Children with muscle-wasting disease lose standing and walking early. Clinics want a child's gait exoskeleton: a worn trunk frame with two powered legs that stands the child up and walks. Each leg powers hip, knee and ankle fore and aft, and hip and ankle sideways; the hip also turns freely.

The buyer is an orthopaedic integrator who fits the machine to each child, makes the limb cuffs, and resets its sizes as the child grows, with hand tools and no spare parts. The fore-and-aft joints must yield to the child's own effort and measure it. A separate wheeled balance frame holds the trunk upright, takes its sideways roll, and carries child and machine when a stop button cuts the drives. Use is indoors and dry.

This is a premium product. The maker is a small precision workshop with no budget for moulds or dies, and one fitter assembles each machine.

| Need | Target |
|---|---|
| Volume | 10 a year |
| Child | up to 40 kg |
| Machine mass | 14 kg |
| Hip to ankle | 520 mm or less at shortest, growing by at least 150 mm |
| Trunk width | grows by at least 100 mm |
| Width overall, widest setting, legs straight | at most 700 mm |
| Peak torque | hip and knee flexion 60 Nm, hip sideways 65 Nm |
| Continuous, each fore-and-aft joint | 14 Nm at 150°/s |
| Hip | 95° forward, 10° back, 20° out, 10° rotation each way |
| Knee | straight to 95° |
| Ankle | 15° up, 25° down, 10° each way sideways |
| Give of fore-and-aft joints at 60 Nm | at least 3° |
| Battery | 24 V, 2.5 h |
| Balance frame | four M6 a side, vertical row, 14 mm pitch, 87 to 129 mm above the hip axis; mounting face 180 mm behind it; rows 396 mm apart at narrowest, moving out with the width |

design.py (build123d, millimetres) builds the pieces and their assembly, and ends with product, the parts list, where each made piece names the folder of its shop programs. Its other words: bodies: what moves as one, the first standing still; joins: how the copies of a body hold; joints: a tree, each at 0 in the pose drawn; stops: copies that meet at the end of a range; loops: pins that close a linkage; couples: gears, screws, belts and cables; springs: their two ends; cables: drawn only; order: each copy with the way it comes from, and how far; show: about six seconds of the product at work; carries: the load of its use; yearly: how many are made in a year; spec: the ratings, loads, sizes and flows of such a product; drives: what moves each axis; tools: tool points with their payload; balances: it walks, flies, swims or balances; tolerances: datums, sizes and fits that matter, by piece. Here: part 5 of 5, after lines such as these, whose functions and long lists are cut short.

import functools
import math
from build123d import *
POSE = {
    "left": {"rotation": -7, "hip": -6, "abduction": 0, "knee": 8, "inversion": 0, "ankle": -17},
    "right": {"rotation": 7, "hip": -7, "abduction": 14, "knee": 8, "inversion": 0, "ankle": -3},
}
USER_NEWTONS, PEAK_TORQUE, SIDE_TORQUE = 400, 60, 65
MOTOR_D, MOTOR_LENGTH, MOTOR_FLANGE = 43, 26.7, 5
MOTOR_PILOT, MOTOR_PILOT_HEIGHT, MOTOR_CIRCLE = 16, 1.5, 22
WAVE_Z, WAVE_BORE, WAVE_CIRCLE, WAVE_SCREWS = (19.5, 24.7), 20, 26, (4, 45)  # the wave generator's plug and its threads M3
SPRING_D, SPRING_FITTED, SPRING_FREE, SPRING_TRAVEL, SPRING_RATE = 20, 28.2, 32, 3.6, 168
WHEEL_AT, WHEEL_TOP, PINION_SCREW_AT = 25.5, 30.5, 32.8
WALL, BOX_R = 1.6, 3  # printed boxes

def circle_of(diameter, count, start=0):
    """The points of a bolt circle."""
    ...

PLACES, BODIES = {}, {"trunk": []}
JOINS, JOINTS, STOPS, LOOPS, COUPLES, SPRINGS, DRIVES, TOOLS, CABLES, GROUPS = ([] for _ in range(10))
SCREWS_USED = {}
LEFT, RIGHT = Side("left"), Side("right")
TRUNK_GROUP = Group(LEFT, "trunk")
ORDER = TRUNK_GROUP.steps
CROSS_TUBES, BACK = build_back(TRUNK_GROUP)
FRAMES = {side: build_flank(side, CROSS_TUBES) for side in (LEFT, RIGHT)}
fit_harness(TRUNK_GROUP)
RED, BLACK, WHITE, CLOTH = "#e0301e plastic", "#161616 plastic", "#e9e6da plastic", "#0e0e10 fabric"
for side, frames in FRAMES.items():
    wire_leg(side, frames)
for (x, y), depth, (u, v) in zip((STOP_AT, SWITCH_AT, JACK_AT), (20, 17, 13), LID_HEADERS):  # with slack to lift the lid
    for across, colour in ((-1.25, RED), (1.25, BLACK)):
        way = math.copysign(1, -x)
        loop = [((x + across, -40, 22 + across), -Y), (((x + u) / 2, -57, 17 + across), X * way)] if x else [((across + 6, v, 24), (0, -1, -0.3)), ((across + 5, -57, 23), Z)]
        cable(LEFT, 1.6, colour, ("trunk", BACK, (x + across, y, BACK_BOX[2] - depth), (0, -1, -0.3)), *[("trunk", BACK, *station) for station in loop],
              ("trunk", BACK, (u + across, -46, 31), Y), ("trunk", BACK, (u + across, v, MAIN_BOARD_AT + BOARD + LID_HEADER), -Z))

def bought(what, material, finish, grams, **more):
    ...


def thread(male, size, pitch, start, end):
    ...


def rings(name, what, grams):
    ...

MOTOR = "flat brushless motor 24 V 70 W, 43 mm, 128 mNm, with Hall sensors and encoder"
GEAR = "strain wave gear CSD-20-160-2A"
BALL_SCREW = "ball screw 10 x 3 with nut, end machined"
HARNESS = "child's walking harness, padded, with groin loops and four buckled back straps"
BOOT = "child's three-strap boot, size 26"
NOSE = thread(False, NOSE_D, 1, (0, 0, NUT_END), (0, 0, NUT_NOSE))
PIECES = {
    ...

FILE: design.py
    "Motor stator": bought(MOTOR, "steel", "aluminium", 78, threads=[thread(False, 3, 0.5, (x, y, 0), (x, y, MOTOR_FLANGE)) for x, y in circle_of(MOTOR_CIRCLE, 3, 90)]),
    "Motor rotor": bought(MOTOR, "steel", "stainless steel", 53),
    "Motor board": bought(MOTOR, "FR4", "#1f6b3a plastic", 6),
    "Motor plug": bought(MOTOR, "PA6", WHITE, 4),
    "Circular spline": bought(GEAR, "steel", "#55534f metal", 72),
    "Flexspline": bought(GEAR, "steel", "steel", 22),
    "Wave generator": bought(GEAR, "steel", "steel", 36, threads=[thread(False, 3, 0.5, (x, y, WAVE_Z[0]), (x, y, WAVE_Z[1])) for x, y in circle_of(WAVE_CIRCLE, *WAVE_SCREWS)]),
    "Ball screw": bought(BALL_SCREW, "steel", "steel", 40, threads=[thread(True, 6, 1, (0, 0, WHEEL_TOP - 1), (0, 0, WHEEL_TOP + 3.5))]),
    "Ball nut": bought(BALL_SCREW, "steel", "steel", 26, threads=[{**NOSE, "male": True}]),
    **rings("Joint bearing", "crossed roller bearing RAU4005 40 x 51 x 5", 26),
    **rings("Thrust bearing", "double-row angular contact bearing 30/6-2RS 6 x 17 x 9", 10),
    **rings("Link bearing", "crossed roller bearing CRBH3010A 30 x 55 x 10, sealed", 120),
    **rings("Wave bearing", "ball bearing 618/6 6 x 13 x 3.5", 2),
    "Drum seal": bought("lip seal G 45 x 52 x 4, NBR", "rubber NBR", "black rubber", 3),
    "Die spring": bought(f"die spring ISO 10243 heavy load {SPRING_D} x {SPRING_FREE}, {SPRING_RATE} N/mm, coated blue", "spring steel", "#1c3f94 paint", 32),
    "Slider bush": bought("wrapped plain bush 6 x 8 x 4, PTFE-lined", "phosphor bronze", "bronze", 0.7),
    "Fork bush": bought("flanged dry bush 10 x 12 x 9, PTFE-lined, 140 MPa", "phosphor bronze", "bronze", 3.5),
    "Eye bush": bought("dry bush 6 x 8 x 8, PTFE-lined", "phosphor bronze", "bronze", 1.4),
    "Yaw bush": bought("flanged dry bush 16 x 18 x 12, PTFE-lined, 140 MPa", "phosphor bronze", "bronze", 6.5),
    "Dowel": bought("hardened dowel pin ISO 8734 5 m6 x 12", "bearing steel 100Cr6", "steel", 1.8),
    "Small dowel": {"bought": "ISO2338 3x8"},
    "Pin clip": {"bought": "DIN6799 8"},
    "Key": bought("parallel key DIN 6885 2 x 2 x 6", "steel C45", "steel", 0.2),
    "Cuff key": bought("parallel key DIN 6885 B 4 x 4 x 12", "steel C45", "steel", 1.5),
    "Dog screw": bought("set screw with dog point and locking patch ISO 4028, 4 x 8", "steel", "blackened steel", 0.5, threads=[thread(True, 4, 0.7, (0, 0, 8), (0, 0, 2))]),
    "Long dog screw": bought("set screw with dog point and locking patch ISO 4028, 4 x 10", "steel", "blackened steel", 0.7, threads=[thread(True, 4, 0.7, (0, 0, 10), (0, 0, 2))]),
    "Nut M3": {"bought": "ISO4032 M3"},
    "Thin nut M6": bought("thin lock nut 6 mm with locking patch, 3.2 high", "steel", "zinc steel", 1.5, threads=[thread(False, 6, 1, (0, 0, 0), (0, 0, 3.2))]),
    "Washer M6": bought("wide washer DIN 440 6.6 x 22 x 2", "stainless steel 304", "stainless steel", 5.5),
    "Magnet": {"bought": "MAGNET 6x3"},
    "Angle magnet": bought("encoder magnet 6 x 3, diametrically magnetised", "NdFeB", "nickel", 0.6),
    "Read head": bought("absolute magnetic position head 3.3 V 0.05 W, 12 mm, PWM output", "PBT-GF30", BLACK, 2),
    "Arc head": bought("absolute magnetic tape head 3.3 V 0.1 W, PWM output", "PBT-GF30", BLACK, 1.5),
    "Stroke sensor": bought("absolute magnetic position sensor 3.3 V 0.1 W, 35 mm, PWM output", "PBT-GF30", BLACK, 3),
    "Scale strip": bought("two-pole magnet strip 12 x 5 x 1", "rubber", "black rubber", 0.2),
    "Scale arc": bought("absolute-coded magnetic tape 2.5 x 1, 52 long", "rubber", "black rubber", 0.4),
    "Pressure film": bought("force-sensing insole film 3.3 V, heel and ball zones", "PET", BLACK, 5, flexible=True),
    "Board socket": bought("keyed right-angle sockets with plugs, 8 poles 13 A over 10 poles", "PA6 V0", WHITE, 8),
    "Bus socket": bought("M12 panel socket with angled plug, 4 poles, 16 A", "brass C360", "nickel", 10, threads=[thread(True, 12, 1, (0, 0, 0), (0, 0, -WALL - 4))]),
    "Bus plug": bought("M12 panel socket with angled plug, 4 poles, 16 A", "PVC", BLACK, 7),
    "Bus header": bought("keyed board header with plug, 2 poles 20 A (30 A for a minute) and 2 signal poles", "PA6 V0", "#e0b020 plastic", 2.5),
    "Lid header": bought("keyed board header with plug JST XH, 2 poles 3 A", "PA6 V0", WHITE, 0.4),
    "Socket nut": bought("panel nut M12 x 1", "brass C360", "nickel", 1.2, threads=[thread(False, 12, 1, (0, 0, 0), (0, 0, 2.5))]),
    "Grommet": bought("strain-relief grommet for 5 mm cable, 9 mm hole", "rubber EPDM", "black rubber", 0.4),
    "Small grommet": bought("strain-relief grommet for 2 mm cable, 4 mm hole", "rubber EPDM", "black rubber", 0.1),
    "Battery": bought("lithium-ion pack 7S1P 25.2 V 3 Ah 30 A, with protection and thermistor", "PVC", "#2a62b8 plastic", 365),
    "Stop button": bought("latching stop button 16 mm, 24 V 3 A, normally closed", "PC", "#c81414 plastic", 14, threads=[thread(True, 16, 1, (0, 0, 0), (0, 0, -9))]),
    "Stop button nut": bought("panel nut M16 x 1", "PA6", BLACK, 1, threads=[thread(False, 16, 1, (0, 0, 0), (0, 0, 3))]),
    "Power switch": {"bought": "SWITCH rocker"},
    "Charge jack": {"bought": "JACK 5.5x2.1"},
    "Jack nut": {"bought": "ISO4035 M8x1"},
    "Boot": bought(BOOT, "leather", "#1b1d22 leather", 75, inside="#b49b78 leather"),
    "Boot sole": bought(BOOT, "rubber", "#3a2a20 rubber", 95),
    "Insole": bought(BOOT, "foam", "#b49b78 leather", 7),
    "Vest": bought(HARNESS, "fabric", "#1e1f24 fabric", 330, inside="#1f5fa8 fabric"),
    **{name: bought(HARNESS, "fabric", CLOTH, 25) for name in ("Chest belt", "Waist belt", "Groin loop", "Groin loop R")},
    **{name: bought(HARNESS, "fabric", "#1668b4 fabric", 4) for name in ("Loop lining", "Loop lining R")},
    "Buckle": bought(HARNESS, "acetal (POM)", BLACK, 8),
    "Frame strap": bought(HARNESS, "fabric", CLOTH, 2, flexible=True),
    "Strap buckle": bought(HARNESS, "zinc", "#18181a paint", 7),
    **{name: {"bought": standard} for name, standard in SCREWS_USED.items()},
}


def posture(**angles):
    joints = {"hip": "hip flexion", "abduction": "hip abduction", "knee": "knee flexion", "inversion": "ankle inversion", "ankle": "ankle flexion"}
    still = {side.body(joint): 0 for side in (LEFT, RIGHT) for joint in ("width", "hip rotation", "hip spring", "thigh length", "knee spring", "shank length", "ankle spring")}
    return still | {side.body(joints[joint]): angle - POSE[side.name][joint] for joint, pair in angles.items() for side, angle in zip((LEFT, RIGHT), pair)}


product = {
    "name": "Children's gait exoskeleton",
    "yearly": 10,
    "pieces": PIECES,
    "bodies": BODIES,
    "joins": JOINS,
    "joints": JOINTS,
    "stops": STOPS,
    "loops": LOOPS,
    "couples": COUPLES,
    "springs": SPRINGS,
    "drives": DRIVES,
    "tools": TOOLS,
    "cables": CABLES,
    "order": GROUPS + ORDER,
    "tolerances": {"together": [["Side plate", piece] for piece in ("Docking plate", "Hip yoke", "Hip yoke R")]},  # the plate's dowel holes are reamed through theirs, and they stay a set
    "balances": True,
    "carries": [{"on": ["Vest-1"], "newtons": USER_NEWTONS}],
    "show": [
        {"move": posture(hip=(35, -5), abduction=(6, 2), knee=(60, 8), inversion=(0, 0), ankle=(-5, -10)), "seconds": 0.8},
        {"move": posture(hip=(25, -12), abduction=(3, 3), knee=(6, 20), inversion=(0, 0), ankle=(-8, 4)), "seconds": 0.7},
        {"move": posture(hip=(-3, 35), abduction=(2, 6), knee=(8, 60), inversion=(0, 0), ankle=(-10, -5)), "seconds": 0.8},
        {"move": posture(hip=(-12, 25), abduction=(3, 3), knee=(20, 6), inversion=(0, 0), ankle=(4, -8)), "seconds": 0.7},
        {"move": posture(hip=(5, 5), abduction=(20, 20), knee=(10, 10), inversion=(12, 12), ankle=(-5, -5)), "seconds": 0.9},
        {"move": posture(hip=(75, 2), abduction=(6, 3), knee=(85, 5), inversion=(-6, 0), ankle=(15, -3)), "seconds": 1.1},
        {"move": posture(**{joint: (POSE["left"][joint], POSE["right"][joint]) for joint in ("hip", "abduction", "knee", "inversion", "ankle")}), "seconds": 1},
    ],
    "spec": {
        "grams": 14000,
        "volts": 24,
        "run_hours": 2.5,
        "loads": [{"joint": LEFT.body(joint), "newton_metres": torque} for joint, torque in (("hip flexion", PEAK_TORQUE), ("knee flexion", PEAK_TORQUE), ("hip abduction", SIDE_TORQUE))],
    },
}
